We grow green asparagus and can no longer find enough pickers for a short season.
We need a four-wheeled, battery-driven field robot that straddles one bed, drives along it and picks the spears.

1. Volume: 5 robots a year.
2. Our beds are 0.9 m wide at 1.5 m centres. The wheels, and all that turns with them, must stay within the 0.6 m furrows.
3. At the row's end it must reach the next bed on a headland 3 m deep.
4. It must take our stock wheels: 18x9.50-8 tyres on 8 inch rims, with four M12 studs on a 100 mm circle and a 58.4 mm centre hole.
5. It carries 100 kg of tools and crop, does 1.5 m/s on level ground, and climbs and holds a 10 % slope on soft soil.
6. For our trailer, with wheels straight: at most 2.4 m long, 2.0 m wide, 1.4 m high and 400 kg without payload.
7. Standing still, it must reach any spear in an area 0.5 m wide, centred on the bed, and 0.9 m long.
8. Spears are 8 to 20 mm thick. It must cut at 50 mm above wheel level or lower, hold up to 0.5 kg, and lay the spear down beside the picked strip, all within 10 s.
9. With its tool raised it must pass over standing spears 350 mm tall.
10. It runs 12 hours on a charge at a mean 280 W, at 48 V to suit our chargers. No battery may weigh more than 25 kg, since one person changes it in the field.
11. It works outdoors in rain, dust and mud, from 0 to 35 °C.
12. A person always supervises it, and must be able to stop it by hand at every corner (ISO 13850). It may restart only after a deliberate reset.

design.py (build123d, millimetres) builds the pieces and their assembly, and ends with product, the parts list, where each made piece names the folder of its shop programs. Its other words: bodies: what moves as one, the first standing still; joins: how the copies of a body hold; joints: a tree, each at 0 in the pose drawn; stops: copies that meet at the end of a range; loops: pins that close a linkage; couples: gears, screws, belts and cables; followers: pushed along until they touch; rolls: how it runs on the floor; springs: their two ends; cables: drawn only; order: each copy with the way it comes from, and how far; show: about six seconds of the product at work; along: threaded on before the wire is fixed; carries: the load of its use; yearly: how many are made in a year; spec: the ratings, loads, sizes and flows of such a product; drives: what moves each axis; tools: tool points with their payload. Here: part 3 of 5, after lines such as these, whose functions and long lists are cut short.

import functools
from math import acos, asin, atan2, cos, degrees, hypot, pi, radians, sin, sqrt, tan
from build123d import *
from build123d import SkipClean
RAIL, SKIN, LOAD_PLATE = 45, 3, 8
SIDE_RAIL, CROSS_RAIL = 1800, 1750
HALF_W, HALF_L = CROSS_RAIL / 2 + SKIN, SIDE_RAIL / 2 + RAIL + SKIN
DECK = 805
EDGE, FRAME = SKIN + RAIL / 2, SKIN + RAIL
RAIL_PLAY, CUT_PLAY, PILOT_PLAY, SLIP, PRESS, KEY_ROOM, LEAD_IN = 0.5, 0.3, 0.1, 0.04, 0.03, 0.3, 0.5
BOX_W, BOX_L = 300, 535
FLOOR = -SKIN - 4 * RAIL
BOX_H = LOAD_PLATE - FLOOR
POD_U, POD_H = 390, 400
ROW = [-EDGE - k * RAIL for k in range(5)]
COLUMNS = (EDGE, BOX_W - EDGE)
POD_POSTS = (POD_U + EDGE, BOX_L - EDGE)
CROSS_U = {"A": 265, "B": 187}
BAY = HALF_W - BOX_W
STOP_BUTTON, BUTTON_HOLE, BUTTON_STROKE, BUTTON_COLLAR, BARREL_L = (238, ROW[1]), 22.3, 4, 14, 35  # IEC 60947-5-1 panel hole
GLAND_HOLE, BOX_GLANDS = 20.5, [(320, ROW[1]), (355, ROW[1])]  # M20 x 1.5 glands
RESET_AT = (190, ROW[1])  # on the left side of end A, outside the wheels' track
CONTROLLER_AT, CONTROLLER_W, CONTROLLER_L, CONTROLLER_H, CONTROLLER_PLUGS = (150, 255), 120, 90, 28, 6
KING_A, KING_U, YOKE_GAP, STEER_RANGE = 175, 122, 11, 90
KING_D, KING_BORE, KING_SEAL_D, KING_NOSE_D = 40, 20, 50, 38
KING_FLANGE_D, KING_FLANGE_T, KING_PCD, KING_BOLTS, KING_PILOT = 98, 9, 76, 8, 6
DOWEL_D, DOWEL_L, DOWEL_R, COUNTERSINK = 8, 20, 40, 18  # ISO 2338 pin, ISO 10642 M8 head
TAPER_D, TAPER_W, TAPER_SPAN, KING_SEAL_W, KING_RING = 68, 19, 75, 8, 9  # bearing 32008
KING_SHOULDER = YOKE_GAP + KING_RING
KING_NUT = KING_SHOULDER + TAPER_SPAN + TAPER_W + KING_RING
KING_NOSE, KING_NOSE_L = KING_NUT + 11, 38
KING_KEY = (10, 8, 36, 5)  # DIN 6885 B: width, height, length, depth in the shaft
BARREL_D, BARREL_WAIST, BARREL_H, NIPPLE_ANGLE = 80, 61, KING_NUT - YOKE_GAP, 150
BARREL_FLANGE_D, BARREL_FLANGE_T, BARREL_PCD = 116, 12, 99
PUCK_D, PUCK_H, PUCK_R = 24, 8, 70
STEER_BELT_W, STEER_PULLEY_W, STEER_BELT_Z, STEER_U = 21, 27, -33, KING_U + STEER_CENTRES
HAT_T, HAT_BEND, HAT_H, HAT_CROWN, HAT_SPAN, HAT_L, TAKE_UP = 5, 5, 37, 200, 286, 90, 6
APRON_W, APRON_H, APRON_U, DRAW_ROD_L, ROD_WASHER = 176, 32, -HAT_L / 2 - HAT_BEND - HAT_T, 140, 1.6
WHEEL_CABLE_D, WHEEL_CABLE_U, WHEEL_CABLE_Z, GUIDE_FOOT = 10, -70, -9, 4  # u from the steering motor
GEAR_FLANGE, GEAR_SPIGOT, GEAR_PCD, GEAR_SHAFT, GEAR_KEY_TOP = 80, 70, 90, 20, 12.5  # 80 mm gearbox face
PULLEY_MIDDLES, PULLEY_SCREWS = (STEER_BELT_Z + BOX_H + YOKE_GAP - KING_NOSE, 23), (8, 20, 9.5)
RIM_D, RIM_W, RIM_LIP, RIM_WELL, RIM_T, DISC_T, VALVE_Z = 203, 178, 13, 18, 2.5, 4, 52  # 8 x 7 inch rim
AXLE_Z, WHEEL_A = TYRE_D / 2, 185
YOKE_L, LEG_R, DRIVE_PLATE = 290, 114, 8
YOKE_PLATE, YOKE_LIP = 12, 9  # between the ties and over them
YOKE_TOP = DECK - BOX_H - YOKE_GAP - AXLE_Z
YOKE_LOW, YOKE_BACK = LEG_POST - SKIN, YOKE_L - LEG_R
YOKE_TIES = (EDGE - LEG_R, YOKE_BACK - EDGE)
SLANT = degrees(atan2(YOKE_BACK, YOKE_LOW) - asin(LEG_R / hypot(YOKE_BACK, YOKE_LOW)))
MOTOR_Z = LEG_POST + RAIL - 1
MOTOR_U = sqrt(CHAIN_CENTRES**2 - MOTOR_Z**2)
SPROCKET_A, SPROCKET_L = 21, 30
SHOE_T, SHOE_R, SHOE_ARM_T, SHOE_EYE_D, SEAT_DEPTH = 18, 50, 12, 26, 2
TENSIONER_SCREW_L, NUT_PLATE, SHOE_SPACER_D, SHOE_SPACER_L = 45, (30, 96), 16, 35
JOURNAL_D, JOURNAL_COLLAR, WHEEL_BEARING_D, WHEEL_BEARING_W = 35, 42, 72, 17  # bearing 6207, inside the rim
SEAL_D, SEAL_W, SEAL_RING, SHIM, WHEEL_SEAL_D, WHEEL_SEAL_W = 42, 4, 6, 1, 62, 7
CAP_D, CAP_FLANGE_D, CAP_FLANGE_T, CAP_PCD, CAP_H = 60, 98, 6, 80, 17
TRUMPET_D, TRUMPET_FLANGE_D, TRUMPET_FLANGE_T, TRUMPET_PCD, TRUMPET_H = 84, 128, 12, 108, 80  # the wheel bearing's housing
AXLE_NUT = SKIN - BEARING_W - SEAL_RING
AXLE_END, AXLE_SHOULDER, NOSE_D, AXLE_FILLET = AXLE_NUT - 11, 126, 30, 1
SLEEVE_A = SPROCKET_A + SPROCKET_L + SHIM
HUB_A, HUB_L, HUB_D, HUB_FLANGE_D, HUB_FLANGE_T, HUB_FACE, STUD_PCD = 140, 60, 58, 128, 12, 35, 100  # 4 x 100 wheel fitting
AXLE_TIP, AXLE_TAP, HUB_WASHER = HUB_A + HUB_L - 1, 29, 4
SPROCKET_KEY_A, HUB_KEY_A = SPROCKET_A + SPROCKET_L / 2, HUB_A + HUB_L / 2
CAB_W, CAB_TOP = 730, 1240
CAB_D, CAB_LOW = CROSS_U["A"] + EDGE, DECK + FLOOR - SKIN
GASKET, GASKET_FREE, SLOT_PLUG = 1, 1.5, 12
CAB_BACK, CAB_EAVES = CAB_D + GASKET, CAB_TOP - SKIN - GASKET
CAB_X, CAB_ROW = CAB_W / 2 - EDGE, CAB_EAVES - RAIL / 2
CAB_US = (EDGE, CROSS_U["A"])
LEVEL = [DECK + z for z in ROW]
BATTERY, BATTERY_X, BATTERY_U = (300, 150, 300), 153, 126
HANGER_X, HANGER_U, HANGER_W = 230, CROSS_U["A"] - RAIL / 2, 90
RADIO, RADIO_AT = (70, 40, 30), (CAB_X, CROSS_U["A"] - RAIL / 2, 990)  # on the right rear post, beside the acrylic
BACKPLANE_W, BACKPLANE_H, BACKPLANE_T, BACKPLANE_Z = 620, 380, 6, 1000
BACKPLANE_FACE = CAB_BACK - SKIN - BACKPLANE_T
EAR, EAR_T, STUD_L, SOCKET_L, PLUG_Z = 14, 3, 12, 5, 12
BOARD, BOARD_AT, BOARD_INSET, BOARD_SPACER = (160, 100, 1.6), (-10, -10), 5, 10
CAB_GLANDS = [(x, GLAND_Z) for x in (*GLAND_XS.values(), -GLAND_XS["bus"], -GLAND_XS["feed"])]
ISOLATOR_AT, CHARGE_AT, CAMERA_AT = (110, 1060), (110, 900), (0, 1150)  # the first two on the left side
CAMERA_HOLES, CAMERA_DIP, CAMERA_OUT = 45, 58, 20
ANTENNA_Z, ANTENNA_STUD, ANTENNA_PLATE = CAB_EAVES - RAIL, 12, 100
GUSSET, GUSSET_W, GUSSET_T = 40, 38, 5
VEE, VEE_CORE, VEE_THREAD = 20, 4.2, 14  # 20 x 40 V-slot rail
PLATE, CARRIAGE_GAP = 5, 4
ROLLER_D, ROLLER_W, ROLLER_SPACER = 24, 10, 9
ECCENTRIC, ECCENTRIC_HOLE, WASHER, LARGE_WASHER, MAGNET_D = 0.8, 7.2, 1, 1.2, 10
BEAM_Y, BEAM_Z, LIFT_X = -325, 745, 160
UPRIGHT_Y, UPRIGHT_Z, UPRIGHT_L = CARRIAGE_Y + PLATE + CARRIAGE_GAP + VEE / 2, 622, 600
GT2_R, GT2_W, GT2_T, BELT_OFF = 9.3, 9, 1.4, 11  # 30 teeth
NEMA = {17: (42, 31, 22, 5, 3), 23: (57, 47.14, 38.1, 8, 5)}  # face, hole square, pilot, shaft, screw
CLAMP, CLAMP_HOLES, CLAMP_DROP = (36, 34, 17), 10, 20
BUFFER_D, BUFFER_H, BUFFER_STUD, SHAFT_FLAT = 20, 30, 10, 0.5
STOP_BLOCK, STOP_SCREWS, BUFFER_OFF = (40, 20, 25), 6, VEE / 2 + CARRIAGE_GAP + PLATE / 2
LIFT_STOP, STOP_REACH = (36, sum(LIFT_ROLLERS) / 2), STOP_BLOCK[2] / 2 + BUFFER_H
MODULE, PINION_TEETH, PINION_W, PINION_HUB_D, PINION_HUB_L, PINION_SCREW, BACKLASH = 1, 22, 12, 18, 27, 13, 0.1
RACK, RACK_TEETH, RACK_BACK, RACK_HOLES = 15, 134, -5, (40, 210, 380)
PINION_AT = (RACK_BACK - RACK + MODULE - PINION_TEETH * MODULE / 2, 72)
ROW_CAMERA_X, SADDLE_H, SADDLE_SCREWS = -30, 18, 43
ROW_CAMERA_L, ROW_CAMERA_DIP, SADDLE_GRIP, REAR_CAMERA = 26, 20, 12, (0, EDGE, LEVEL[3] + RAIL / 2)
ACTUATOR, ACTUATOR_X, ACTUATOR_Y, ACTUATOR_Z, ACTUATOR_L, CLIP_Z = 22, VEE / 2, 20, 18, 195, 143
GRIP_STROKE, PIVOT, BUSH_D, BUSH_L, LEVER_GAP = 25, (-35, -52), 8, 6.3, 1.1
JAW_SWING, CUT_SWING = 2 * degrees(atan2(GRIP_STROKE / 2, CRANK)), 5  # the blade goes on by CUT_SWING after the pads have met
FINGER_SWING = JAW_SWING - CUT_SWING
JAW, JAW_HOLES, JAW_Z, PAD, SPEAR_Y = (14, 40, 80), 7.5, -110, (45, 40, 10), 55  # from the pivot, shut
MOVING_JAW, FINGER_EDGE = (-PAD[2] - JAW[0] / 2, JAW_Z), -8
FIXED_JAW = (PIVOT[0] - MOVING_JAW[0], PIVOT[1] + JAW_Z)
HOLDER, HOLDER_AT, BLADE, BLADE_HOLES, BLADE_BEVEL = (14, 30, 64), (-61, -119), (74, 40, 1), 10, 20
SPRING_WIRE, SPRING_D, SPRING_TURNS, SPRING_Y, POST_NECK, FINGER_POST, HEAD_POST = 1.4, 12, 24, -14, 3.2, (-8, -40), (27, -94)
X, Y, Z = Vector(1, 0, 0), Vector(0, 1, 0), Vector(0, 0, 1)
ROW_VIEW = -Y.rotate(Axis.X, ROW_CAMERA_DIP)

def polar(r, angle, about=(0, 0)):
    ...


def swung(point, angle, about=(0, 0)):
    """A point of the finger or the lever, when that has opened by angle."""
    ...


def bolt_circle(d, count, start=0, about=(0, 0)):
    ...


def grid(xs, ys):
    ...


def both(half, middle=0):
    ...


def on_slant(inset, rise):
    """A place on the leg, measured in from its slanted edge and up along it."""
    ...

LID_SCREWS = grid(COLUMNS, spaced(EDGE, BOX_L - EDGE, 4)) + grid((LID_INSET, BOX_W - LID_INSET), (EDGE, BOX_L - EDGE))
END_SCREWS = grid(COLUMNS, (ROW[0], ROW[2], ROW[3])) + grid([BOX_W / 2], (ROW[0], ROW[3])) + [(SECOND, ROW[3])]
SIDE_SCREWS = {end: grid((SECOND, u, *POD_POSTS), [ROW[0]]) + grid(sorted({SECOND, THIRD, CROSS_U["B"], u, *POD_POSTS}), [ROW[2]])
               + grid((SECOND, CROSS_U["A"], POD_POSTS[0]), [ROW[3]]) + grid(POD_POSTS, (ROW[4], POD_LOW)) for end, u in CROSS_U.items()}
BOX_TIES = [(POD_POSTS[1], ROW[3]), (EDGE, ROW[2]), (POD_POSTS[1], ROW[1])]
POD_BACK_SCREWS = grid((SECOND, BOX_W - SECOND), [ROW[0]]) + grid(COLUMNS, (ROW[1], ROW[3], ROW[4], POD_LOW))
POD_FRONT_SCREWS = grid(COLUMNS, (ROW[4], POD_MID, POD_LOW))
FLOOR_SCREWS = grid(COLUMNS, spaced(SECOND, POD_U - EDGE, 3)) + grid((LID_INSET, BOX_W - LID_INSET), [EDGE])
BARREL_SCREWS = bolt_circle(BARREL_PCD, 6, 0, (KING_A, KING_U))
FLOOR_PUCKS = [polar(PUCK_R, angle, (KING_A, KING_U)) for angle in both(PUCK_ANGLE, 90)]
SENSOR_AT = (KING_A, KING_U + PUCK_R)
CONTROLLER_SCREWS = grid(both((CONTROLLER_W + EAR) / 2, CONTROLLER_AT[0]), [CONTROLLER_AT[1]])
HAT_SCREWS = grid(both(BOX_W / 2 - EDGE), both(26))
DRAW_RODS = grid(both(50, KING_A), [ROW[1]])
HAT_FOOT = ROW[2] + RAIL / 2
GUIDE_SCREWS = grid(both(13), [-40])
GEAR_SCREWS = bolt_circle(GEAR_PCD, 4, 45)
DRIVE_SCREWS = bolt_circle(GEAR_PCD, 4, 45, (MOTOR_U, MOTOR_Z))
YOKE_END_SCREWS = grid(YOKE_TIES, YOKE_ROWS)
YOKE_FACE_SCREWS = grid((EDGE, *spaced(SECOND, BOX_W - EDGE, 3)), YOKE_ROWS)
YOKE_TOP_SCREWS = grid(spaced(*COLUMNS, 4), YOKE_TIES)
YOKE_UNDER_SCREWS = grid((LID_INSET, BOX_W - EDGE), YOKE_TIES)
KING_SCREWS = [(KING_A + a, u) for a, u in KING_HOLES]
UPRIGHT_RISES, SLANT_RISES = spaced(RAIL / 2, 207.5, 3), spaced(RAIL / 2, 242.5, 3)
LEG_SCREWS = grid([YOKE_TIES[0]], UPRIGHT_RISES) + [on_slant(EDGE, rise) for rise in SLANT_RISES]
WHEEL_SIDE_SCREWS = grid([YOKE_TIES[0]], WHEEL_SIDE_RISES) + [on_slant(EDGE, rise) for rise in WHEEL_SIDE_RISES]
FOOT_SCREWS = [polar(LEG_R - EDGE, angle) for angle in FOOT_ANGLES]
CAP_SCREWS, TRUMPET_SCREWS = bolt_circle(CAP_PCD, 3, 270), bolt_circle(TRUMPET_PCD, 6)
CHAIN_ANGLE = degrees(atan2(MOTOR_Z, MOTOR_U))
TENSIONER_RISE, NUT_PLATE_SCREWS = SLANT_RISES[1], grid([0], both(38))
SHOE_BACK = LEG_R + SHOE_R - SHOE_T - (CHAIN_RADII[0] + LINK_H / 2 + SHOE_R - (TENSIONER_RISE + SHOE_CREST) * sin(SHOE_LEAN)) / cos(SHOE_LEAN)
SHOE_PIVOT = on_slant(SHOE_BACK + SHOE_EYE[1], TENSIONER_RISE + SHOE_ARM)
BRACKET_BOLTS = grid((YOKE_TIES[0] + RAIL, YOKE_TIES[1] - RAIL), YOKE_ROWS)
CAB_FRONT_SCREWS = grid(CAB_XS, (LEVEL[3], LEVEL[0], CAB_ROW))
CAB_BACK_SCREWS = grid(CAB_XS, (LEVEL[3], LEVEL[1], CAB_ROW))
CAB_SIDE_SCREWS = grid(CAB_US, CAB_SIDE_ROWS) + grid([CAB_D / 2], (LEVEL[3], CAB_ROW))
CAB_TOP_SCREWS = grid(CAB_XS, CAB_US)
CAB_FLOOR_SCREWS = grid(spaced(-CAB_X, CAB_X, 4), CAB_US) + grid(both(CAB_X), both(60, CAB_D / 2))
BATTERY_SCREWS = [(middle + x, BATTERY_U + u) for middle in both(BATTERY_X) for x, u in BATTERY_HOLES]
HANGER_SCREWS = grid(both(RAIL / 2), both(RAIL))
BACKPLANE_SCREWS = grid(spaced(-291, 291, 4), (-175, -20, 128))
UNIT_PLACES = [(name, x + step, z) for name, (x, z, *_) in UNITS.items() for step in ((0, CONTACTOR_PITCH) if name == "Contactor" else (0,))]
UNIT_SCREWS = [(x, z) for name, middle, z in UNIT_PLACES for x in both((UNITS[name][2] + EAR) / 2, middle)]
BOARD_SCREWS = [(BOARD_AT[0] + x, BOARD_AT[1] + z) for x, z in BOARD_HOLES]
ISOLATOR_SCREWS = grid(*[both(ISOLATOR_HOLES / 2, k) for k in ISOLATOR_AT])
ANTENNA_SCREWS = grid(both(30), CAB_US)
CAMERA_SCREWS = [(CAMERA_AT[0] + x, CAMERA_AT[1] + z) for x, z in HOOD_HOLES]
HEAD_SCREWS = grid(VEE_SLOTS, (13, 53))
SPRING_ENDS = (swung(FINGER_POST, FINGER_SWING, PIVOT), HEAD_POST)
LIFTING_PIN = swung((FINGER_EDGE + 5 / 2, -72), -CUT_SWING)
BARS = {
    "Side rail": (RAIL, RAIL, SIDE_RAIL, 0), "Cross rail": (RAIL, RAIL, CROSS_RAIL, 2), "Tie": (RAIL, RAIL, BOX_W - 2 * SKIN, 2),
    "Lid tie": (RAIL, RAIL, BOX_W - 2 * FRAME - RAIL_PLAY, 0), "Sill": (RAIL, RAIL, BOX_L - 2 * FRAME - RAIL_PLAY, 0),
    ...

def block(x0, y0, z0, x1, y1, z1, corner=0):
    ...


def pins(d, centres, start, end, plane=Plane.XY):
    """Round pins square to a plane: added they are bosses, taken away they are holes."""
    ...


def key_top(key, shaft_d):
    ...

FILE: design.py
def make_grip_actuator():
    """The rod leaves downward at z = 0; the mounting eye is at the top."""
    half = ACTUATOR / 2
    with BuildPart() as case:
        add(block(-half, -half, 0, half, half, ACTUATOR_L, corner=2))
        add(block(-7, -half, ACTUATOR_L, 7, 6 - half, ACTUATOR_L + 17))
        add(pins(5.2, [(0, ACTUATOR_L + 10)], 0, half, Plane.XZ), mode=Mode.SUBTRACT)
        add(block(-5.05, -5.05, 0, 5.05, 5.05, 40 + GRIP_STROKE, corner=2), mode=Mode.SUBTRACT)
    return case.part


def make_grip_rod():
    with BuildPart() as rod:
        add(block(-5, -5, -7, 5, 5, ACTUATOR_Z + 40 - PIVOT[1] + GRIP_STROKE / 2, corner=2))
        add(pins(5, [(0, 0)], -5, 5, Plane.XZ), mode=Mode.SUBTRACT)
    return rod.part


# ---------------------------------------------------------------- where each copy goes, and in which order
PLACES, BODIES, ORDER, RAILS = {}, {"chassis": []}, [], []
JOINS, JOINTS, COUPLES, DRIVES, STOPS, LOOPS, WHEELS, SPRINGS, CABLES = [], [], [], [], [], [], [], [], []


class Bench:
    """Fits copies in the coordinates of one part of the robot, mirrored where sx or sy is -1, and notes their body and their step."""

    def __init__(self, origin=(0, 0, 0), sx=1, sy=1, body="chassis", steps=ORDER, onward=()):
        self.origin, self.sx, self.sy, self.body, self.steps, self.onward = Vector(origin), sx, sy, body, steps, onward

    def way(self, v):
        x, y, z = v
        return Vector(self.sx * x, self.sy * y, z)

    def point(self, p):
        return self.origin + self.way(p)

    def shifted(self, origin=(0, 0, 0), body=None, aside=False):
        return Bench(self.point(origin), self.sx, self.sy, body or self.body, [] if aside else self.steps)

    def via(self, *onward):
        """For pieces that come in round a corner: the further moves, from their place outward."""
        return Bench(self.origin, self.sx, self.sy, self.body, self.steps, onward)

    def at(self, p, z=Z, x=None):
        x = x if x is not None else Y if abs(z.X) > 0.9 else X
        return Plane(self.point(p), x_dir=self.way(x), z_dir=self.way(z)).location

    def flat(self, p, x, y):
        return Plane(self.point(p), x_dir=self.way(x), z_dir=self.way(x).cross(self.way(y))).location

    def copy(self, piece, place, body=None):
        PLACES.setdefault(piece, []).append(place)
        name = f"{piece}-{len(PLACES[piece])}"
        BODIES.setdefault(body or self.body, []).append(name)
        return name

    def step(self, names, way, travel):
        coming = {"path": [self.way(way) * travel, *map(self.way, self.onward)]} if self.onward else {"from": self.way(way), "travel": travel}
        self.steps.append({"put": names} | (coming if self.steps else {}))
        return names

    def put(self, piece, place, way, travel=60, body=None):
        return self.step([self.copy(piece, place, body)], way, travel)[0]

    def each(self, piece, points, out, travel=50, body=None, x=None):
        """Screws, nuts or spacers that point along out and come from there."""
        return self.step([self.copy(piece, self.at(p, out, x), body) for p in points], out, travel)

    def unit(self, fixed, moving, place, way, travel, body, moving_place=None):
        """The two parts of a bought unit; the moving one belongs to another body."""
        return self.step([self.copy(fixed, place), self.copy(moving, moving_place or place, body)], way, travel)

    def bring(self, name, bench, way, travel):
        self.steps.append({"group": name, "steps": bench.steps})
        self.step(["@" + name], way, travel)

    def rail(self, piece, start, along, way, travel=60, x=None):
        """A profile, into which the T-nuts of all later screws are slid first."""
        place, loaded = self.at(start, along, x), self.shifted(aside=True)
        name = loaded.put(piece, place, way)
        RAILS.append((Plane(place), BARS[piece], self.body, loaded.step([], along, BARS[piece][2] + 20)))
        self.bring(name + " with its nuts", loaded, way, travel)
        return name

    def in_slot(self, piece, p, out, place=None):
        """Slides a piece into the slot that opens at p."""
        inside = self.point(p) - self.way(out)
        for plane, (width, depth, length, _), body, nuts in RAILS:
            v = inside - plane.origin
            if abs(v.dot(plane.x_dir)) < width / 2 and abs(v.dot(plane.y_dir)) < depth / 2 and 0 < v.dot(plane.z_dir) < length:
                nuts.append(self.copy(piece, place or Plane(self.point(p), x_dir=plane.z_dir, z_dir=self.way(out)).location, body))
                return nuts[-1]
        raise ValueError(f"no slot for {piece} at {inside}")

    def bolt(self, screw, points, out, grip, nut="T-nut M8"):
        """Screws whose heads bear at the points, through grip into T-nuts."""
        for p in points:
            self.in_slot(nut, Vector(p) - out * grip, out)
        return self.each(screw, points, out, grip + 35)

    def vee_bolt(self, points, out, screw="Gantry screw", grip=PLATE):
        return self.bolt(screw, points, out, grip, "V-slot nut")

    def late_nuts(self, points, out, end):
        """V-slot nuts that go in from the rail's end after a carriage has rolled on."""
        self.step([self.copy("V-slot nut", self.at(p, out, end)) for p in points], end, 100)

    def gusset(self, corner, first, second, *onward):
        """A corner bracket whose legs lie along first and second."""
        self.via(*onward).put("Gusset", self.at(corner, second, first), first + second, 10)
        for along, out in ((first, second), (second, first)):
            self.via(*onward).bolt("Plate screw", [Vector(corner) + along * RAIL / 2 + out * GUSSET_T], out, GUSSET_T)

    def joint(self, name, kind, on, moves, at, axis, **more):
        JOINTS.append({"name": name, "type": kind, "on": on, "moves": moves, "at": self.point(at), "axis": axis, **more})


def on_x(x, points):
    return [(x, y, z) for y, z in points]


def on_y(y, points):
    return [(x, y, z) for x, z in points]


def on_z(z, points):
    return [(x, y, z) for x, y in points]


def drive(joint, motor, rated, peak, speed, brake=False):
    DRIVES.append({"joint": joint, "by": motor, "rated": rated, "peak": peak, "speed": speed, "brake": brake})


CORNERS = {f"{end} {side}": Bench((sx * BAY, -sy * HALF_L, DECK), sx, sy) for end, sy in (("A", 1), ("B", -1)) for side, sx in (("right", 1), ("left", -1))}
CABINET, END_B, ROBOT = Bench((0, -HALF_L, 0)), Bench((0, HALF_L, 0), sy=-1), Bench()
STEER_FACE = HAT_FOOT + HAT_H - HAT_T


def lay_cross_rails(row, us, way=Z, travel=60):
    for end, u in zip("AB", us):
        CORNERS[end + " right"].rail("Cross rail", (BOX_W - SKIN, u, row), -X, way, travel)


def lay_side_rails(row):
    for box in (CORNERS["A right"], CORNERS["A left"]):
        for a in COLUMNS:
            box.via(Z * 200).rail("Side rail", (a, FRAME, row), Y, X if a > EDGE else -X)


def lay_ties(u, row):
    for box in CORNERS.values():
        box.rail("Tie", (SKIN, u, row), X, Z)


def fit_kingpin_housing(name, box):
    """On the bench, each cup is pressed to its shoulder with the housing's other end on the anvil. The lower seal shuts the greased cone in."""
    bench = box.shifted((KING_A, KING_U, -BOX_H - YOKE_GAP), aside=True)
    lower, upper = bench.at((0, 0, KING_SHOULDER)), bench.at((0, 0, KING_NUT - KING_RING), -Z)
    housing = bench.put("Kingpin housing", bench.at((0, 0, YOKE_GAP), Z, X.rotate(Axis.Z, NIPPLE_ANGLE)), Z)
    cups = [bench.put("Kingpin bearing cup", seat, way, 50) for seat, way in ((lower, -Z), (upper, Z))]
    bench.put("Kingpin bearing cone", lower, -Z, 50, "leg " + name)
    seal = bench.put("Kingpin seal", bench.at((0, 0, YOKE_GAP)), -Z)
    JOINS.extend([ring, housing, "press"] for ring in (*cups, seal))
    box.bring("kingpin housing " + name, bench, Z, 120)


def stack_lower_frame():
    for box in CORNERS.values():
        box.put("Pod base", box.flat((0, 0, SKIN / 2 - POD_H), X, Y), Z)
        for a, u in grid(COLUMNS, POD_POSTS):
            box.rail("Pod post", (a, u, SKIN - POD_H), Z, Z)
        box.each("Rail end screw", on_z(-POD_H, grid(COLUMNS, POD_POSTS)), -Z)
        box.put("Pod front", box.flat((0, POD_U + SKIN / 2, 0), X, Z), -Y)
        box.bolt("Panel screw", on_y(POD_U, POD_FRONT_SCREWS), -Y, SKIN)
        for a in COLUMNS:
            box.rail("Sill", (a, FRAME + RAIL_PLAY / 2, ROW[3]), Y, Z)
        box.put("Box floor", box.flat((0, 0, FLOOR - LOAD_PLATE / 2), X, Y), -Y, 60)
    lay_cross_rails(ROW[3], (EDGE, EDGE))
    lay_ties(*BOX_TIES[0])
    lay_ties(*BOX_TIES[1])
    lay_ties(*BOX_TIES[2])
    for box in CORNERS.values():
        box.via(Z * 450).put("Pod back", box.flat((0, BOX_L - SKIN / 2, 0), X, Z), Y)
        box.via(X * 400).bolt("Panel screw", on_y(BOX_L, POD_BACK_SCREWS[2:]), Y, SKIN)
        box.rail("Lid tie", (FRAME + RAIL_PLAY / 2, POD_POSTS[1], ROW[0]), X, Z)
        box.via(Z * 100).bolt("Panel screw", on_y(BOX_L, POD_BACK_SCREWS[:2]), Y, SKIN)
    lay_side_rails(ROW[2])
    for name, box in CORNERS.items():
        box.bolt("Plate screw", on_z(-BOX_H, FLOOR_SCREWS), -Z, LOAD_PLATE)
        box.each("Steering stop", on_z(-BOX_H, FLOOR_PUCKS), -Z)
        box.each("Stop screw, thread lock", on_z(-BOX_H - PUCK_H, FLOOR_PUCKS), -Z)
        fit_kingpin_housing(name, box)
        box.each("Housing screw, thread lock", on_z(FLOOR + BARREL_FLANGE_T, BARREL_SCREWS), Z)
        box.each("Grease nipple", [(*polar(BARREL_D / 2, NIPPLE_ANGLE, (KING_A, KING_U)), BARREL_H / 2 - BOX_H)], X.rotate(Axis.Z, NIPPLE_ANGLE), 20, x=Z)
        box.put("Steering home sensor", box.at((*SENSOR_AT, -BOX_H - 1)), Z)
        box.each("Sensor nut", [(*SENSOR_AT, FLOOR)], Z)
        box.put("Motor controller", box.flat((*CONTROLLER_AT, FLOOR), -X * box.sx * box.sy, -Y), Z, 120)
        box.each("Unit screw", on_z(FLOOR + EAR_T, CONTROLLER_SCREWS), Z)


def fit_steering_drive(name, box):
    """Gearmotor and pulley are screwed to their bracket on the bench, then lowered into the pod."""
    bench, rotor = box.shifted((0, STEER_U, 0), aside=True), "steering shaft " + name
    hand = box.sx * box.sy
    bench.put("Steering bracket" if hand > 0 else "Mirrored steering bracket", bench.at((BOX_W / 2, 0, HAT_FOOT), Z, X * hand), Z)
    motor = bench.unit("Steering gearmotor", "Steering gearmotor shaft", bench.at((KING_A, 0, STEER_FACE), Z, -X), -Z, 60, rotor)
    bench.each("Gearbox screw, thread lock", [(KING_A + a, u, STEER_FACE + HAT_T) for a, u in GEAR_SCREWS], Z)
    seat = STEER_BELT_Z - PULLEY_MIDDLES[1]
    pulley = bench.put("Steering motor pulley", bench.at((KING_A, 0, seat), Z, -X), Z, body=rotor)
    bench.each("Hub set screw", [(KING_A - GEAR_KEY_TOP - 6, 0, seat + PULLEY_SCREWS[1])], -X, 20, rotor)
    box.bring("steering drive " + name, bench, Z, 220)
    box.bolt("Plate screw", [(BOX_W / 2 + a, STEER_U + u, HAT_FOOT + HAT_T) for a, u in HAT_SCREWS], Z, HAT_T)
    # A nut clamps each draw rod to the tie, so that the rod stands still while its locknut is turned.
    tie, free = POD_POSTS[1] - RAIL / 2, DRAW_ROD_L - 10
    box.via(Z * 100).each("Washer M8", on_y(tie, DRAW_RODS), -Y, 2)
    box.via(Z * 100).each("Nut M8", on_y(tie - ROD_WASHER, DRAW_RODS), -Y, 2)
    box.bolt("Draw rod", on_y(tie - free, DRAW_RODS), -Y, free)
    box.each("Locknut M8", on_y(STEER_U + APRON_U, DRAW_RODS), -Y)
    box.joint(rotor, "hinge", "chassis", rotor, (KING_A, STEER_U, STEER_FACE), Z)
    drive("steer " + name, motor, 100, 150, 60)  # peak torque and speed are the controller's limits
    return pulley


def stack_upper_frame():
    lay_side_rails(ROW[0])
    for name, box in CORNERS.items():
        end, in_bay = name[0], box.via(Z * 450)
        in_bay.put("Inner panel " + end, box.flat((SKIN / 2, 0, 0), Y, Z), -X)
        in_bay.bolt("Panel screw", on_x(0, SIDE_SCREWS[end]), -X, SKIN)
        in_bay.each("Rail end screw", on_x(0, BOX_TIES), -X)
        if end == "A":
            in_bay.each("Cable gland", on_x(0, BOX_GLANDS), -X)
            in_bay.each("Gland nut", on_x(SKIN, BOX_GLANDS), X, 80)
    lay_cross_rails(ROW[1], CROSS_U.values(), X, CROSS_RAIL + 50)
    lay_cross_rails(ROW[0], (EDGE, EDGE))


def fit_axle_bearing(leg, kind, housing, seal_a, bearing_a, out, wheel):
    JOINS.append([leg.put(kind + " seal", leg.at((seal_a, 0, 0), out), out), housing, "press"])
    rings = leg.unit(kind + " bearing outer ring", kind + " bearing inner ring", leg.at((bearing_a, 0, 0), out), -out, 100, wheel)
    JOINS.append([rings[0], housing, "press"])


def brace_drive_plate(leg, face):
    """A corner bracket joins the drive plate to each of the yoke's ties, against side loads on the tyre"""
    for u, z in sorted(BRACKET_BOLTS, key=lambda p: p[1]):
        inward = Y if u < 0 else -Y
        corner = Vector(face, u, z) - inward * RAIL / 2
        leg.put("Gusset", leg.at(corner, inward, X), X + inward, 10)
        leg.bolt("Plate screw", [corner + X * RAIL / 2 + inward * GUSSET_T], inward, GUSSET_T)
        leg.each("Long housing bolt", [(face + GUSSET_T, u, z)], X, 70)
    leg.via().each("Locknut M8", on_x(FRAME, BRACKET_BOLTS), -X, 60)

def build_leg(name, leg):
    """Frame and wheel drive go onto the drive plate; leg plate, kingpin and covers close round them."""
    wheel, rotor, key_way = "wheel " + name, "drive shaft " + name, Vector(0, MOTOR_U, MOTOR_Z).normalized()
    face, motor_at = FRAME + DRIVE_PLATE, Vector(0, MOTOR_U, MOTOR_Z)

    def on_axle(a, out=X):
        return leg.at((a, 0, 0), out, key_way)

    def on_tensioner(inset):
        return Vector(EDGE, *on_slant(inset, TENSIONER_RISE))

    leg.put("Drive plate", leg.flat((face - DRIVE_PLATE / 2, 0, 0), Y, Z), X)
    housing = leg.put("Wheel bearing housing", leg.at((face, 0, 0), X, Y), X)
    leg.each("Housing bolt", on_x(FRAME, TRUMPET_SCREWS), -X)
    fit_axle_bearing(leg, "Wheel", housing, face + TRUMPET_H - WHEEL_SEAL_W, AXLE_SHOULDER - WHEEL_BEARING_W, X, wheel)
    slant_up, slant_out = Vector(0, *polar(1, 90 - SLANT)), Vector(0, *polar(1, -SLANT))
    leg.rail("Leg post", (EDGE, *on_slant(EDGE, 0)), slant_up, -X)
    leg.put("Tensioner plate", leg.at(on_tensioner(FRAME + LOAD_PLATE / 2), slant_out), -slant_out, 20)
    leg.bolt("Plate screw", [on_tensioner(FRAME + LOAD_PLATE) + slant_up * k for _, k in NUT_PLATE_SCREWS], -slant_out, LOAD_PLATE)
    leg.each("Tensioner spacer", on_x(FRAME, [SHOE_PIVOT]), -X)
    leg.each("Tensioner bolt, thread lock", on_x(FRAME - SHOE_SPACER_L, [SHOE_PIVOT]), -X)
    leg.put("Chain tensioner", leg.flat(on_tensioner(SHOE_BACK), slant_up, -slant_out), -X)
    leg.each("Tensioner screw, thread lock", [on_tensioner(SHOE_BACK + SEAT_DEPTH - TENSIONER_SCREW_L)], slant_out, 80)
    leg.rail("Leg post", (EDGE, YOKE_TIES[0], 0), Z, -X)
    foot = leg.shifted(aside=True)
    shell = foot.put("Leg foot", leg.flat((EDGE, 0, 0), Y, Z), -X)
    for a, out in ((SKIN, -X), (FRAME, X)):
        JOINS.extend([insert, shell, "press"] for insert in foot.each("Foot insert", on_x(a, FOOT_SCREWS), out))
    leg.bring("foot " + name, foot, -X, 60)
    leg.bolt("Plate screw", on_x(face, WHEEL_SIDE_SCREWS), X, DRIVE_PLATE)
    leg.each("Plate screw", on_x(face, FOOT_SCREWS), X)
    for u, z in YOKE_END_SCREWS:
        leg.rail("Tie", (SKIN, u, z), X, Z, 100)
    brace_drive_plate(leg.via(Z * 150), face)
    motor = leg.unit("Wheel gearmotor", "Wheel gearmotor shaft", leg.at(motor_at + X * face, -X, -Y), X, 60, rotor, leg.at(motor_at + X * face, -X, key_way))
    leg.each("Gearbox screw, thread lock", on_x(FRAME, DRIVE_SCREWS), -X)
    leg.put("Axle", on_axle(0), X, 180, wheel)
    leg.put("Axle sleeve", on_axle(SLEEVE_A), -X, 150, wheel)
    leg.put("Axle shim", on_axle(SLEEVE_A - SHIM), -X, 100, wheel)
    leg.via(X * -100).put("Sprocket key", on_axle(SPROCKET_KEY_A), key_way, 12, wheel)
    big = leg.put("Axle sprocket", on_axle(SPROCKET_A), -X, 100, wheel)
    leg.put("Axle spacer", on_axle(SPROCKET_A, -X), -X, 70, wheel)
    small = leg.put("Motor sprocket", leg.at(motor_at + X * SPROCKET_A, X, key_way), -X, 50, rotor)
    leg.each("Hub set screw", [motor_at + X * (SPROCKET_A + 19) + key_way * (GEAR_KEY_TOP + 6)], key_way, 20, rotor)
    chain = leg.copy("Drive chain", on_axle(EDGE))
    leg.steps.append({"put": [chain], "in_place": "opened"})
    cover = leg.shifted(aside=True)
    cover.put("Leg plate", leg.flat((SKIN / 2, 0, 0), Y, Z), X)
    housing = cover.put("Axle housing", leg.at((0, 0, 0), -X, -Z), -X)
    cover.each("Housing bolt", on_x(SKIN, CAP_SCREWS), X)
    cover.step([leg.copy("Locknut M8", leg.at((-CAP_FLANGE_T, u, z), -X, Vector(0, -z, u))) for u, z in CAP_SCREWS], -X, 30)
    fit_axle_bearing(cover, "Axle", housing, SEAL_W - CAP_H, SKIN, -X, wheel)
    leg.bring("leg plate " + name, cover, -X, 60)
    leg.each("Rail end screw", on_x(0, YOKE_END_SCREWS), -X)
    leg.bolt("Panel screw", on_x(0, LEG_SCREWS), -X, SKIN)
    leg.each("Panel screw", on_x(0, FOOT_SCREWS), -X)
    leg.put("Seal ring", on_axle(AXLE_NUT), -X, 30, wheel)
    leg.put("Axle locknut", on_axle(AXLE_NUT, -X), -X, 30, wheel)
    top = leg.shifted(aside=True)
    hand = leg.sx * leg.sy
    plate = top.put("Yoke top" if hand > 0 else "Mirrored yoke top", leg.at((0, 0, YOKE_TOP - YOKE_PLATE / 2), Z, X * hand), Z)
    top.put("Kingpin", leg.at((KING_A, 0, YOKE_TOP)), Z)
    JOINS.append([*top.each("Kingpin dowel", [(KING_A + DOWEL_R, 0, YOKE_TOP + KING_FLANGE_T - DOWEL_L)], Z), plate, "press"])
    top.each("Flange screw, thread lock", on_z(YOKE_TOP - YOKE_PLATE, KING_SCREWS), -Z)
    top.each("Steering stop", [(KING_A, PUCK_R, YOKE_TOP)], Z)
    top.each("Stop screw, thread lock", [(KING_A, PUCK_R, YOKE_TOP + PUCK_H)], Z)
    leg.bring("kingpin " + name, top, Z, 40)
    leg.bolt("Housing bolt", on_z(YOKE_TOP, YOKE_TOP_SCREWS), Z, YOKE_LIP)
    leg.put("Yoke bottom", leg.flat((0, 0, YOKE_LOW + SKIN / 2), X, Y), X, BOX_W)
    leg.bolt("Panel screw", on_z(YOKE_LOW, YOKE_UNDER_SCREWS), -Z, SKIN)
    leg.put("Yoke front", leg.flat((0, SKIN / 2 - LEG_R, 0), X, Z), -Y)
    leg.bolt("Panel screw", on_y(-LEG_R, YOKE_FACE_SCREWS + grid([EDGE], UPRIGHT_RISES)), -Y, SKIN)
    leg.put("Leg strip", leg.flat((0, *on_slant(SKIN / 2, 0)), X, slant_up), slant_out)
    leg.bolt("Panel screw", on_x(EDGE, [on_slant(0, rise) for rise in SLANT_RISES]), slant_out, SKIN)
    leg.put("Yoke back", leg.flat((0, YOKE_BACK - SKIN / 2, 0), X, Z), Y)
    leg.bolt("Panel screw", on_y(YOKE_BACK, YOKE_FACE_SCREWS), Y, SKIN)
    leg.put("Yoke side", leg.flat((BOX_W - SKIN / 2, 0, 0), Y, Z), X)
    leg.each("Rail end screw", on_x(BOX_W, YOKE_END_SCREWS), X)
    leg.joint(wheel, "hinge", leg.body, wheel, (WHEEL_A, 0, 0), X)
    leg.joint(rotor, "hinge", leg.body, rotor, motor_at + X * face, X)
    COUPLES.append({"follows": rotor, "drive": wheel, "between": [small, big], "belt": chain})
    drive(wheel, motor, 65, 130, 370, brake=True)


def fit_wheel(name, wheel):
    key_way, studs = Vector(0, MOTOR_U, MOTOR_Z).normalized(), bolt_circle(STUD_PCD, 4, 45 + CHAIN_ANGLE)
    wheel.put("Hub key", wheel.at((HUB_KEY_A, 0, 0), X, key_way), key_way, 20)
    hub = wheel.shifted(aside=True)
    hub.put("Hub", hub.at((HUB_A, 0, 0), X, key_way), X)
    hub.each("Wheel stud, thread lock", on_x(HUB_A + HUB_FACE - HUB_FLANGE_T, studs), -X)
    wheel.bring("hub " + name, hub, X, 80)
    wheel.put("Hub washer", wheel.at((HUB_A + HUB_L, 0, 0), X), X)
    wheel.each("Hub screw, thread lock", [(HUB_A + HUB_L + HUB_WASHER, 0, 0)], X)
    tyred, middle = wheel.shifted(aside=True), wheel.at((WHEEL_A, 0, 0), X, key_way)
    tyre = tyred.unit("Rim", "Tyre", middle, X, 0, wheel.body)[1]
    tyred.steps[0]["put"].append(tyred.copy("Tyre valve", wheel.at(X * (WHEEL_A + VALVE_Z) + key_way * (RIM_D / 2 - 5 - RIM_T), -key_way, X)))
    wheel.bring("tyred rim " + name, tyred, X, 160)
    wheel.each("Wheel nut", on_x(HUB_A + HUB_FACE + DISC_T, studs), X)
    WHEELS.append([wheel.body, tyre])


def fit_leg(name, box, motor_pulley):
    """The leg is raised into its housing; upper cone, seal, locknut, key, pulley and belt follow from above."""
    body = "leg " + name
    pin = box.shifted((KING_A, KING_U, -BOX_H - YOKE_GAP))
    # The range is the controller's; the steel stops meet 2 degrees beyond each end.
    pin.joint("steer " + name, "hinge", "chassis", body, (0, 0, KING_SHOULDER), Z, range=[-STEER_RANGE, STEER_RANGE])
    leg = box.shifted((0, KING_U, AXLE_Z - DECK), body, aside=True)
    build_leg(name, leg)
    box.bring(body, leg, -Z, 190)
    pin.put("Kingpin bearing cone", pin.at((0, 0, KING_NUT - KING_RING), -Z), Z, 100, body)
    pin.put("Kingpin ring", pin.at((0, 0, KING_NUT - KING_RING)), Z, 80, body)
    top_seal = pin.put("Kingpin seal", pin.at((0, 0, KING_NUT - KING_SEAL_W)), Z, 80)
    JOINS.append([top_seal, motor_pulley.replace("Steering motor pulley", "Kingpin housing"), "press"])
    pin.put("Kingpin locknut", pin.at((0, 0, KING_NUT)), Z, 80, body)
    pin.put("Kingpin key", pin.at((0, 0, KING_NOSE + KING_NOSE_L / 2)), X, 20, body)
    pulley = pin.put("Kingpin pulley", pin.at((0, 0, KING_NOSE)), Z, 70, body)
    pin.each("Hub set screw", [(key_top(KING_KEY, KING_NOSE_D) + 6, 0, KING_NOSE + PULLEY_SCREWS[0])], X, 120, body)
    belt = box.copy("Steering belt", box.at((KING_A, KING_U, STEER_BELT_Z), Z, Y))
    ORDER.append({"put": [belt], "in_place": "wound"})
    box.put("Cable guide", box.at((KING_A, STEER_U, 0), Z, X * box.sx * box.sy), Z, 100)
    box.each("Unit screw", [(KING_A + a, STEER_U + u, HAT_FOOT + HAT_H + GUIDE_FOOT) for a, u in GUIDE_SCREWS], Z, 70)
    COUPLES.append({"follows": "steering shaft " + name, "drive": "steer " + name, "between": [motor_pulley, pulley], "belt": belt})
    fit_wheel(name, box.shifted((0, KING_U, AXLE_Z - DECK), "wheel " + name))


def fit_in_panel(bench, piece, nut, points, out):
    bench.each(piece, points, out, 70)
    bench.each(nut, [Vector(p) - out * SKIN for p in points], -out, 20 if nut == "Gland nut" else BARREL_L)


def close_box(name, box):
    end = name[0]
    box.put("End panel A", box.flat((0, SKIN / 2, 0), X, Z), -Y)
    box.bolt("Panel screw", on_y(0, END_SCREWS), -Y, SKIN)
    # Each corner has a stop button
    at, knob = (STOP_BUTTON[0], 0, STOP_BUTTON[1]), "stop button " + name
    pair = box.unit("Emergency stop button", "Emergency stop mushroom", box.at(at, -Y), -Y, 70, knob)
    box.each("Panel nut", [Vector(at) + Y * SKIN], Y, BARREL_L)
    box.joint(knob, "slide", "chassis", knob, at, Y, range=[0, BUTTON_STROKE], holds_by=pair)
    outer = box.flat((BOX_W - SKIN / 2, 0, 0), Y, Z)
    if name == "A left":
        panel = box.shifted(aside=True)
        panel.put("Reset panel", outer, X)
        fit_in_panel(panel, "Reset button", "Panel nut", on_x(BOX_W, [RESET_AT]), X)
        box.bring("reset panel", panel, X, 60)
    else:
        box.put("Outer panel " + end, outer, X)
    box.bolt("Panel screw", on_x(BOX_W, SIDE_SCREWS[end]), X, SKIN)
    box.each("Rail end screw", on_x(BOX_W, BOX_TIES + [(EDGE, ROW[3])]), X)
    box.each("Black rail end screw", on_x(BOX_W, [(EDGE, ROW[0]), (CROSS_U[end], ROW[1])]), X)
    box.put("Box lid", box.flat((0, 0, -SKIN / 2), X, Y), Z)
    box.bolt("Panel screw", on_z(0, LID_SCREWS), Z, SKIN)


def raise_portal(cab, post, u, foot, out):
    """Two posts on a cross rail, with a rail across them and a bracket in each corner."""
    for x in both(CAB_X):
        cab.rail(post, (x, u, foot), Z, Z)
    cab.rail("Cabinet rail", (SKIN - CAB_W / 2, u, CAB_ROW), X, Z)
    for side in (-1, 1):
        for z, along in ((foot, Z), (CAB_ROW - RAIL / 2, -Z)):
            cab.gusset((side * (CAB_X - RAIL / 2), u, z), -X * side, along, out * 100, Z * 600)


def gasketed(cab, wall, frame_face, up, out):
    """A wall of the cabinet with its gasket, which is drawn at its free thickness."""
    bench = cab.shifted(aside=True)
    panel = bench.put("Cabinet " + wall, cab.flat(frame_face + out * (GASKET + SKIN / 2), X, up), out)
    JOINS.append([bench.put(wall.title() + " gasket", cab.flat(frame_face + out * GASKET_FREE / 2, X, up), -out), panel, "glue"])
    return bench


def seal_windows(cab, side, panel):
    for u, z, rail in ((EDGE, LEVEL[3], 1), (CROSS_U["A"], LEVEL[1], 3), (EDGE, LEVEL[0], 5)):
        middle = Vector(side * (CAB_W - SLOT_PLUG) / 2, u, z)
        for out in (Y, Z, -Y, -Z):
            JOINS.append([cab.in_slot("Slot plug", middle + out * RAIL / 2, out, cab.flat(middle, out.cross(X), out)), f"Cross rail-{rail}", "glue"])
        notch = cab.flat((side * (CAB_W - SKIN) / 2, u, z), Y if u == EDGE else -Y, Z)
        JOINS.append([cab.put("Lower window seal" if z == LEVEL[3] else "Window seal", notch, X * side, 20), panel, "glue"])


def fit_cabinet_back(cab):
    """The back wall is built up on the bench, with all the electronics on its inner face."""
    back = gasketed(cab, "back", Y * (CAB_D - SKIN), Z, Y)
    plane = back.shifted((0, BACKPLANE_FACE, BACKPLANE_Z))
    plane.put("Backplane", plane.flat((0, BACKPLANE_T / 2, 0), X, Z), -Y)
    plane.each("Unit screw", on_y(BACKPLANE_T + SKIN, BACKPLANE_SCREWS), Y)
    for name, x, z in UNIT_PLACES:
        plane.put(name, plane.at((x, 0, z), -Y), -Y)
    plane.each("Unit screw", on_y(-EAR_T, UNIT_SCREWS), -Y)
    plane.each("Board spacer", on_y(0, BOARD_SCREWS), -Y)
    plane.put("Safety board", plane.at((BOARD_AT[0], -BOARD_SPACER, BOARD_AT[1]), -Y), -Y)
    plane.each("Board screw", on_y(-BOARD_SPACER - BOARD[2], BOARD_SCREWS), -Y)
    fit_in_panel(back, "Cable gland", "Gland nut", on_y(CAB_BACK, CAB_GLANDS), Y)
    hood, view = back.shifted((CAMERA_AT[0], CAB_BACK, CAMERA_AT[1]), aside=True), Y.rotate(Axis.X, -CAMERA_DIP)
    seat = X.cross(view) * CAMERA_OUT
    hood.put("Camera hood", hood.at((0, 0, 0)), Y)
    hood.each("Depth camera", [seat], view)
    hood.each("Camera screw", [seat - view * PLATE + X * x for x in both(CAMERA_HOLES / 2)], -view)
    back.bring("camera", hood, Y, 60)
    back.each("Hood screw", on_y(CAB_BACK + PLATE, CAMERA_SCREWS), Y)
    cab.bring("cabinet back", back, Y, 90)
    cab.via(Y * 100, Z * 700).bolt("Panel screw", on_y(CAB_BACK, CAB_BACK_SCREWS), Y, SKIN + GASKET)


def build_cabinet(cab):
    front, rear = CAB_US
    floor, start, panels = CAB_LOW + SKIN, SKIN - CAB_W / 2, []
    for side, piece in ((-1, "Switch panel"), (1, "Cabinet side")):
        x = side * (CAB_W - SKIN) / 2
        panels.append(cab.put(piece, cab.flat((x, 0, 0), Y, Z), Z, 250))
        cab.steps[-1]["turn"] = {"at": cab.point((x, CAB_D / 2, DECK)), "axis": Z, "angle": 60}
    cab.put("Cabinet floor", cab.flat((0, 0, CAB_LOW + SKIN / 2), X, Y), -Z)
    for x in both(CAB_X):
        cab.rail("Cabinet tie", (x, FRAME, LEVEL[3]), Y, Z, 200)
    cab.rail("Cabinet rail", (start, rear, LEVEL[3]), X, Y)
    cab.bolt("Panel screw", on_z(CAB_LOW, CAB_FLOOR_SCREWS), -Z, SKIN)
    for x in both(HANGER_X):
        cab.put("Floor hanger", cab.flat((x, HANGER_U - SKIN / 2, LEVEL[2]), X, Z), -Y)
        cab.via(Z * 300).bolt("Panel screw", [(x + dx, HANGER_U - SKIN, LEVEL[2] + dz) for dx, dz in HANGER_SCREWS], -Y, SKIN)
    raise_portal(cab, "Cabinet rear post", rear, LEVEL[1] + RAIL / 2, Y)
    raise_portal(cab, "Cabinet front post", front, LEVEL[0] + RAIL / 2, -Y)
    for side in (-1, 1):
        cab.rail("Cabinet tie", (side * CAB_X, FRAME, CAB_ROW), Y, Z)
        cab.gusset((side * (CAB_X - RAIL / 2), FRAME, CAB_ROW), -X * side, Y, Z * 100)
        cab.gusset((side * (CAB_X - RAIL / 2), CAB_D - FRAME, CAB_ROW), -X * side, -Y, Z * 100)
    inside = cab.via(Y * -CAB_D)
    mast = cab.shifted(aside=True)
    mast.put("Antenna plate", cab.flat((0, 0, ANTENNA_Z - SKIN / 2), X, Y), Z)
    fit_in_panel(mast, "Satellite antenna", "Gland nut", [(0, CAB_D / 2, ANTENNA_Z)], Z)
    inside.bring("antenna", mast, -Z, 60)
    cab.bolt("Panel screw", on_z(ANTENNA_Z - SKIN, ANTENNA_SCREWS), -Z, SKIN)
    behind_post, (x, u, z) = cab.via(X * -100, Y * -CAB_D), RADIO_AT
    behind_post.put("Radio receiver", cab.at(RADIO_AT, -Y, -Z), -Y, 10)
    behind_post.bolt("Camera screw", [(x, u - EAR_T, level) for level in both((RADIO[0] + EAR) / 2, z)], -Y, EAR_T, "T-nut M4")
    fit_cabinet_back(cab)
    for side, panel in zip((-1, 1), panels):
        cab.bolt("Panel screw", on_x(side * CAB_W / 2, CAB_SIDE_SCREWS), X * side, SKIN)
        cab.each("Rail end screw", on_x(side * CAB_W / 2, grid(CAB_US, [CAB_ROW])), X * side)
        seal_windows(cab, side, panel)
    inside.put("Isolator", cab.at((start, *ISOLATOR_AT), -X), X, 100)
    cab.each("Hood screw", on_x(-CAB_W / 2, ISOLATOR_SCREWS), -X)
    inside.each("Locknut M4", on_x(start + PLATE, ISOLATOR_SCREWS), X, 100)
    cab.each("Charge socket", on_x(-CAB_W / 2, [CHARGE_AT]), -X)
    inside.each("Panel nut", on_x(start, [CHARGE_AT]), X, 100)
    for x in both(BATTERY_X):
        inside.put("Battery", cab.at((x, BATTERY_U, floor)), Z, 225)
    cab.each("Panel screw", on_z(CAB_LOW, BATTERY_SCREWS), -Z)
    cab.bring("cabinet front", gasketed(cab, "front", Y * SKIN, Z, -Y), -Y, 60)
    cab.bolt("Panel screw", on_y(-GASKET, CAB_FRONT_SCREWS), -Y, SKIN + GASKET)
    cab.bring("cabinet top", gasketed(cab, "top", Z * CAB_EAVES, Y, Z), Z, 60)
    cab.bolt("Panel screw", on_z(CAB_TOP, CAB_TOP_SCREWS), Z, SKIN + GASKET)


def fit_rollers(bench, fixed, adjustable, out, along):
    """V-wheels that stand out from a carriage plate's face: a pair on plain spacers, and a pair on eccentric ones."""
    points = [Vector(p) for p in fixed + adjustable]
    bench.each("Wheel spacer", fixed, out)
    bench.each("Eccentric spacer", adjustable, out, x=along)
    bench.each("V-wheel", [p + out * (ROLLER_SPACER + ROLLER_W / 2) for p in points], out)
    bench.each("Wheel bolt", [p + out * (ROLLER_SPACER + ROLLER_W) for p in points], out)
    bench.each("Washer M5", [p - out * PLATE for p in points], -out)
    bench.each("Locknut M5", [p - out * (PLATE + WASHER) for p in points], -out)


def fit_magnets(bench, plate, points, into):
    """They work the home switches in the rails' slots."""
    JOINS.extend([magnet, plate, "glue"] for magnet in bench.each("Home magnet", points, into))


def fit_belt_clamp(bench, at, out):
    along = Z.cross(out)
    clamp, holes = bench.put("Belt clamp", bench.at(at, out, along), out), [Vector(at) + along * k for k in both(CLAMP_HOLES)]
    bench.each("Gantry bolt", [p - out * PLATE for p in holes], -out)
    bench.each("Locknut M5", [p + out * CLAMP[2] for p in holes], out, x=along)
    return clamp


def fit_stepper(bench, piece, size, rotor, at, out):
    """A stepper with its face at at and its shaft along out. Gives it, and the places of its four holes."""
    across, half = Z.cross(out), NEMA[size][1] / 2
    motor = bench.unit(piece, piece + " shaft", bench.at(at, out, Z), -out, 45, rotor)
    bench.joint(rotor, "hinge", bench.body, rotor, at, out)
    return motor, [Vector(at) + across * i + Z * j for i, j in grid(both(half), both(half))]


def fit_pulley(bench, name, size, rotor, at, out):
    """At the belt's middle plane, with its hub toward the motor."""
    pulley = bench.put(name + " pulley", bench.at(at, -out, Z), out, 35, rotor)
    bench.each("Pulley set screw", [Vector(at) - out * PULLEY_SCREWS[2] + Z * (NEMA[size][3] / 2 - SHAFT_FLAT + 5)], Z, 15, rotor)
    return pulley


def fit_belt_drive(bench, name, rotor, slide, at, idler, out, pulley, clamp):
    """Idler and belt. at and idler lie in the belt's middle plane; out is the way that the motor's shaft points."""
    at, idler = Vector(at), Vector(idler)
    bench.put("Belt idler", bench.at(idler, out), -Z, 30)
    # The belt is an open, toothed length with both ends in the clamp, which it pulls along; drawn as a plain closed loop
    belt = bench.copy(name + " belt", bench.at(at, out, (idler - at).normalized()))
    bench.steps.append({"put": [belt], "in_place": "threaded"})
    turns = degrees(1 / (GT2_R + 0.25)) * Z.cross(out).dot(X + Y)
    COUPLES.append({"follows": rotor, "drive": slide, "ratio": turns, "between": [pulley, clamp], "belt": belt})


def fit_buffers(bench, ends, along, out, toward):
    """A block with a buffer at each end of a slide. ends: where the plate's edges stop, on the rail's narrow face; toward: the plate's side."""
    buffers, (_, height, length) = [], STOP_BLOCK
    for end, away in zip(ends, (-along, along)):
        middle = Vector(end) + away * STOP_REACH
        screws = [middle + along * k for k in both(STOP_SCREWS)]
        bench.late_nuts(screws, out, away)
        bench.put("Stop block", bench.flat(middle - toward.cross(out) * length / 2, toward, out), out, 30)
        bench.each("Idler bolt", [p + out * height for p in screws], out)
        buffers += bench.each("Buffer", [middle + toward * BUFFER_OFF + out * height / 2 - away * length / 2], -away, 20)
    return buffers


def fit_row_camera(bench, at, screw, nut):
    """It looks toward the bench's -y."""
    at, camera = Vector(at), bench.shifted(aside=True)
    saddle = camera.put("Camera saddle", bench.at(at, Z, X * bench.sy), Z)
    for piece, out in (("Row camera", ROW_VIEW), ("Gland nut", -ROW_VIEW)):
        camera.each(piece, [at + Z * SADDLE_H + out * SADDLE_GRIP / 2], out, 35)
    bench.via(Y * -100).bring(saddle + " with its camera", camera, Z, 20)
    bench.bolt(screw, [at + X * x + Z * PLATE for x in both(SADDLE_SCREWS)], Z, PLATE, nut)


def fit_home_switch(bench, at, out):
    bench.in_slot("Home switch", at, out)
    bench.each("Switch set screw", [Vector(at) - out * 1.1], out, 10)


def fit_chain_end(bench, at, out, along, piece="Chain end"):
    """Gives the place of its screw."""
    bench.put(piece, bench.at(at, out, along), out, 30)
    return [Vector(at) + out * PLATE]


def end_stops(joint, ends, plate, buffers):
    STOPS.extend({"joint": joint, "at": at, "between": [plate, buffer]} for at, buffer in zip(ends, buffers))


def fit_jaw(bench, piece, at, up, toward=0):
    """A jaw or the blade's holder, standing out along y from a plate; toward: -1 or 1, the side of a jaw's pad."""
    across, at = Y.cross(up), Vector(at)
    jaw, middle = bench.shifted(aside=True), Vector(at.X, SPEAR_Y, at.Z)
    name, holes = jaw.put(piece, jaw.at(at, Y, -across), Y), [at + up * k for k in both(JAW_HOLES)]
    JOINS.extend([insert, name, "press"] for insert in jaw.each("Jaw insert", holes, -Y))
    if toward:
        JOINS.append([jaw.put("Jaw pad", jaw.flat(middle + across * toward * (JAW[0] + PAD[2]) / 2, Y, up), across * toward), name, "glue"])
    else:
        seat = middle - up * HOLDER[1] / 2
        jaw.put("Blade", jaw.at(seat - across * HOLDER[0] / 2, -up, across), -up)
        jaw.each("Blade screw", [seat + Y * y - up * BLADE[2] for y in both(BLADE_HOLES)], -up, x=Y)
    bench.bring(name + " complete", jaw, Y, 90)
    bench.each("Gantry screw", [p - Y * PLATE for p in holes], -Y, 20)


def swinging(bench, piece, y, angle, carried, at, toward=0):
    """Finger or bell crank with what it carries; y: its face toward the spear."""
    across, up = X.rotate(Axis.Y, angle), Z.rotate(Axis.Y, angle)
    bench.put(piece, bench.flat((PIVOT[0], y - PLATE / 2, PIVOT[1]), across, up), -Y)
    fit_jaw(bench, carried, *on_y(y, [swung(at, angle, PIVOT)]), up, toward)
    return bench


def build_head(head):
    """Rack, fixed jaw, sprung finger, bell crank with the blade, and actuator on the upright's rear face."""
    rack_z = BEAM_Z + PINION_AT[1] - UPRIGHT_Z - 5.5 * pi * MODULE
    head.put("Lift rack", head.at((RACK_BACK, 0, rack_z)), Y, 30)
    head.vee_bolt([(-VEE / 2, RACK, rack_z + z) for z in RACK_HOLES], Y, "Rack screw", RACK)
    plate, pivot = head.shifted(aside=True), Vector(PIVOT[0], PLATE, PIVOT[1])
    plate.put("Head plate", plate.flat((0, PLATE / 2, 0), X, Z), Y)
    fit_jaw(plate, "Jaw", (FIXED_JAW[0], PLATE, FIXED_JAW[1]), Z, -1)
    plate.each("Long spring post", on_y(0, [HEAD_POST]), -Y)
    plate.put("Pivot bush", plate.at(pivot, Y), Y)
    plate.put("Pivot bush", plate.at(pivot - Y * PLATE, -Y), -Y)
    lever = swinging(head.shifted(body="jaw", aside=True), "Jaw lever", 2 * PLATE + LEVER_GAP, JAW_SWING, "Blade holder", HOLDER_AT)
    lifting = lever.each("Crank pin", on_y(-LEVER_GAP - PLATE, [swung(LIFTING_PIN, JAW_SWING, PIVOT)]), Y)
    JOINS.append([*lifting, "Jaw lever-1", "press"])
    plate.bring("bell crank", lever, Y, 100)
    finger = swinging(plate.shifted(body="finger"), "Finger", -LEVER_GAP, FINGER_SWING, "Jaw", MOVING_JAW, 1)
    finger.each("Spring post", on_y(-LEVER_GAP - PLATE, SPRING_ENDS[:1]), -Y)
    plate.each("Large washer", [pivot + Y * BUSH_L], Y)
    plate.each("Large washer", [pivot - Y * (PLATE + BUSH_L)], -Y)
    plate.each("Gantry bolt", [pivot - Y * (PLATE + BUSH_L + LARGE_WASHER)], -Y)
    plate.each("Locknut M5", [pivot + Y * (BUSH_L + LARGE_WASHER)], Y)
    start, end = map(Vector, on_y(SPRING_Y, SPRING_ENDS))
    spring = plate.put("Finger spring", plate.flat(start, Y.cross(end - start), Y), -Y, 20)
    SPRINGS.append({"copy": spring, "from": ["finger", head.point(start)], "to": ["lift", head.point(end)]})
    head.bring("head", plate, Y, 40)
    head.vee_bolt(on_y(PLATE, HEAD_SCREWS), Y)
    eye, pin = Vector(ACTUATOR_X, 0, ACTUATOR_Z + ACTUATOR_L + 10), Vector(ACTUATOR_X, ACTUATOR_Y, PIVOT[1] - GRIP_STROKE / 2)
    unit = head.shifted(aside=True)
    actuator = unit.unit("Grip actuator", "Grip actuator rod", unit.at((ACTUATOR_X, ACTUATOR_Y, ACTUATOR_Z)), Y, 0, "grip rod", unit.at(pin))
    unit.put("Actuator clip", unit.at((ACTUATOR_X, 0, CLIP_Z)), Z, 110)
    JOINS.append([unit.put("Crank pin", unit.at(pin - Y * 14, Y), Y, 30, "grip rod"), actuator[1], "press"])
    head.each("Wheel spacer", [eye], Y)
    head.bring("actuator", unit, Y, 50)
    head.vee_bolt([eye + Y * RACK], Y, "Rack screw", RACK)
    head.vee_bolt([(-VEE / 2, PLATE, CLIP_Z)], Y)
    head.joint("grip", "slide", "lift", "grip rod", pin, Z, range=[0, GRIP_STROKE])
    head.joint("jaw", "hinge", "lift", "jaw", pivot, Y)  # the crank pin keeps it within JAW_SWING
    head.joint("finger", "hinge", "lift", "finger", pivot, Y, range=[-FINGER_SWING, 0])
    STOPS.append({"joint": "finger", "at": -FINGER_SWING, "between": ["Jaw pad-2", "Jaw pad-1"]})
    LOOPS.append({"between": ["jaw", "grip rod"], "type": "slot", "at": head.point(pin - Y * 11), "axis": Y, "along": X.rotate(Axis.Y, JAW_SWING / 2)})
    drive("grip", actuator, 150, 200, 30, brake=True)
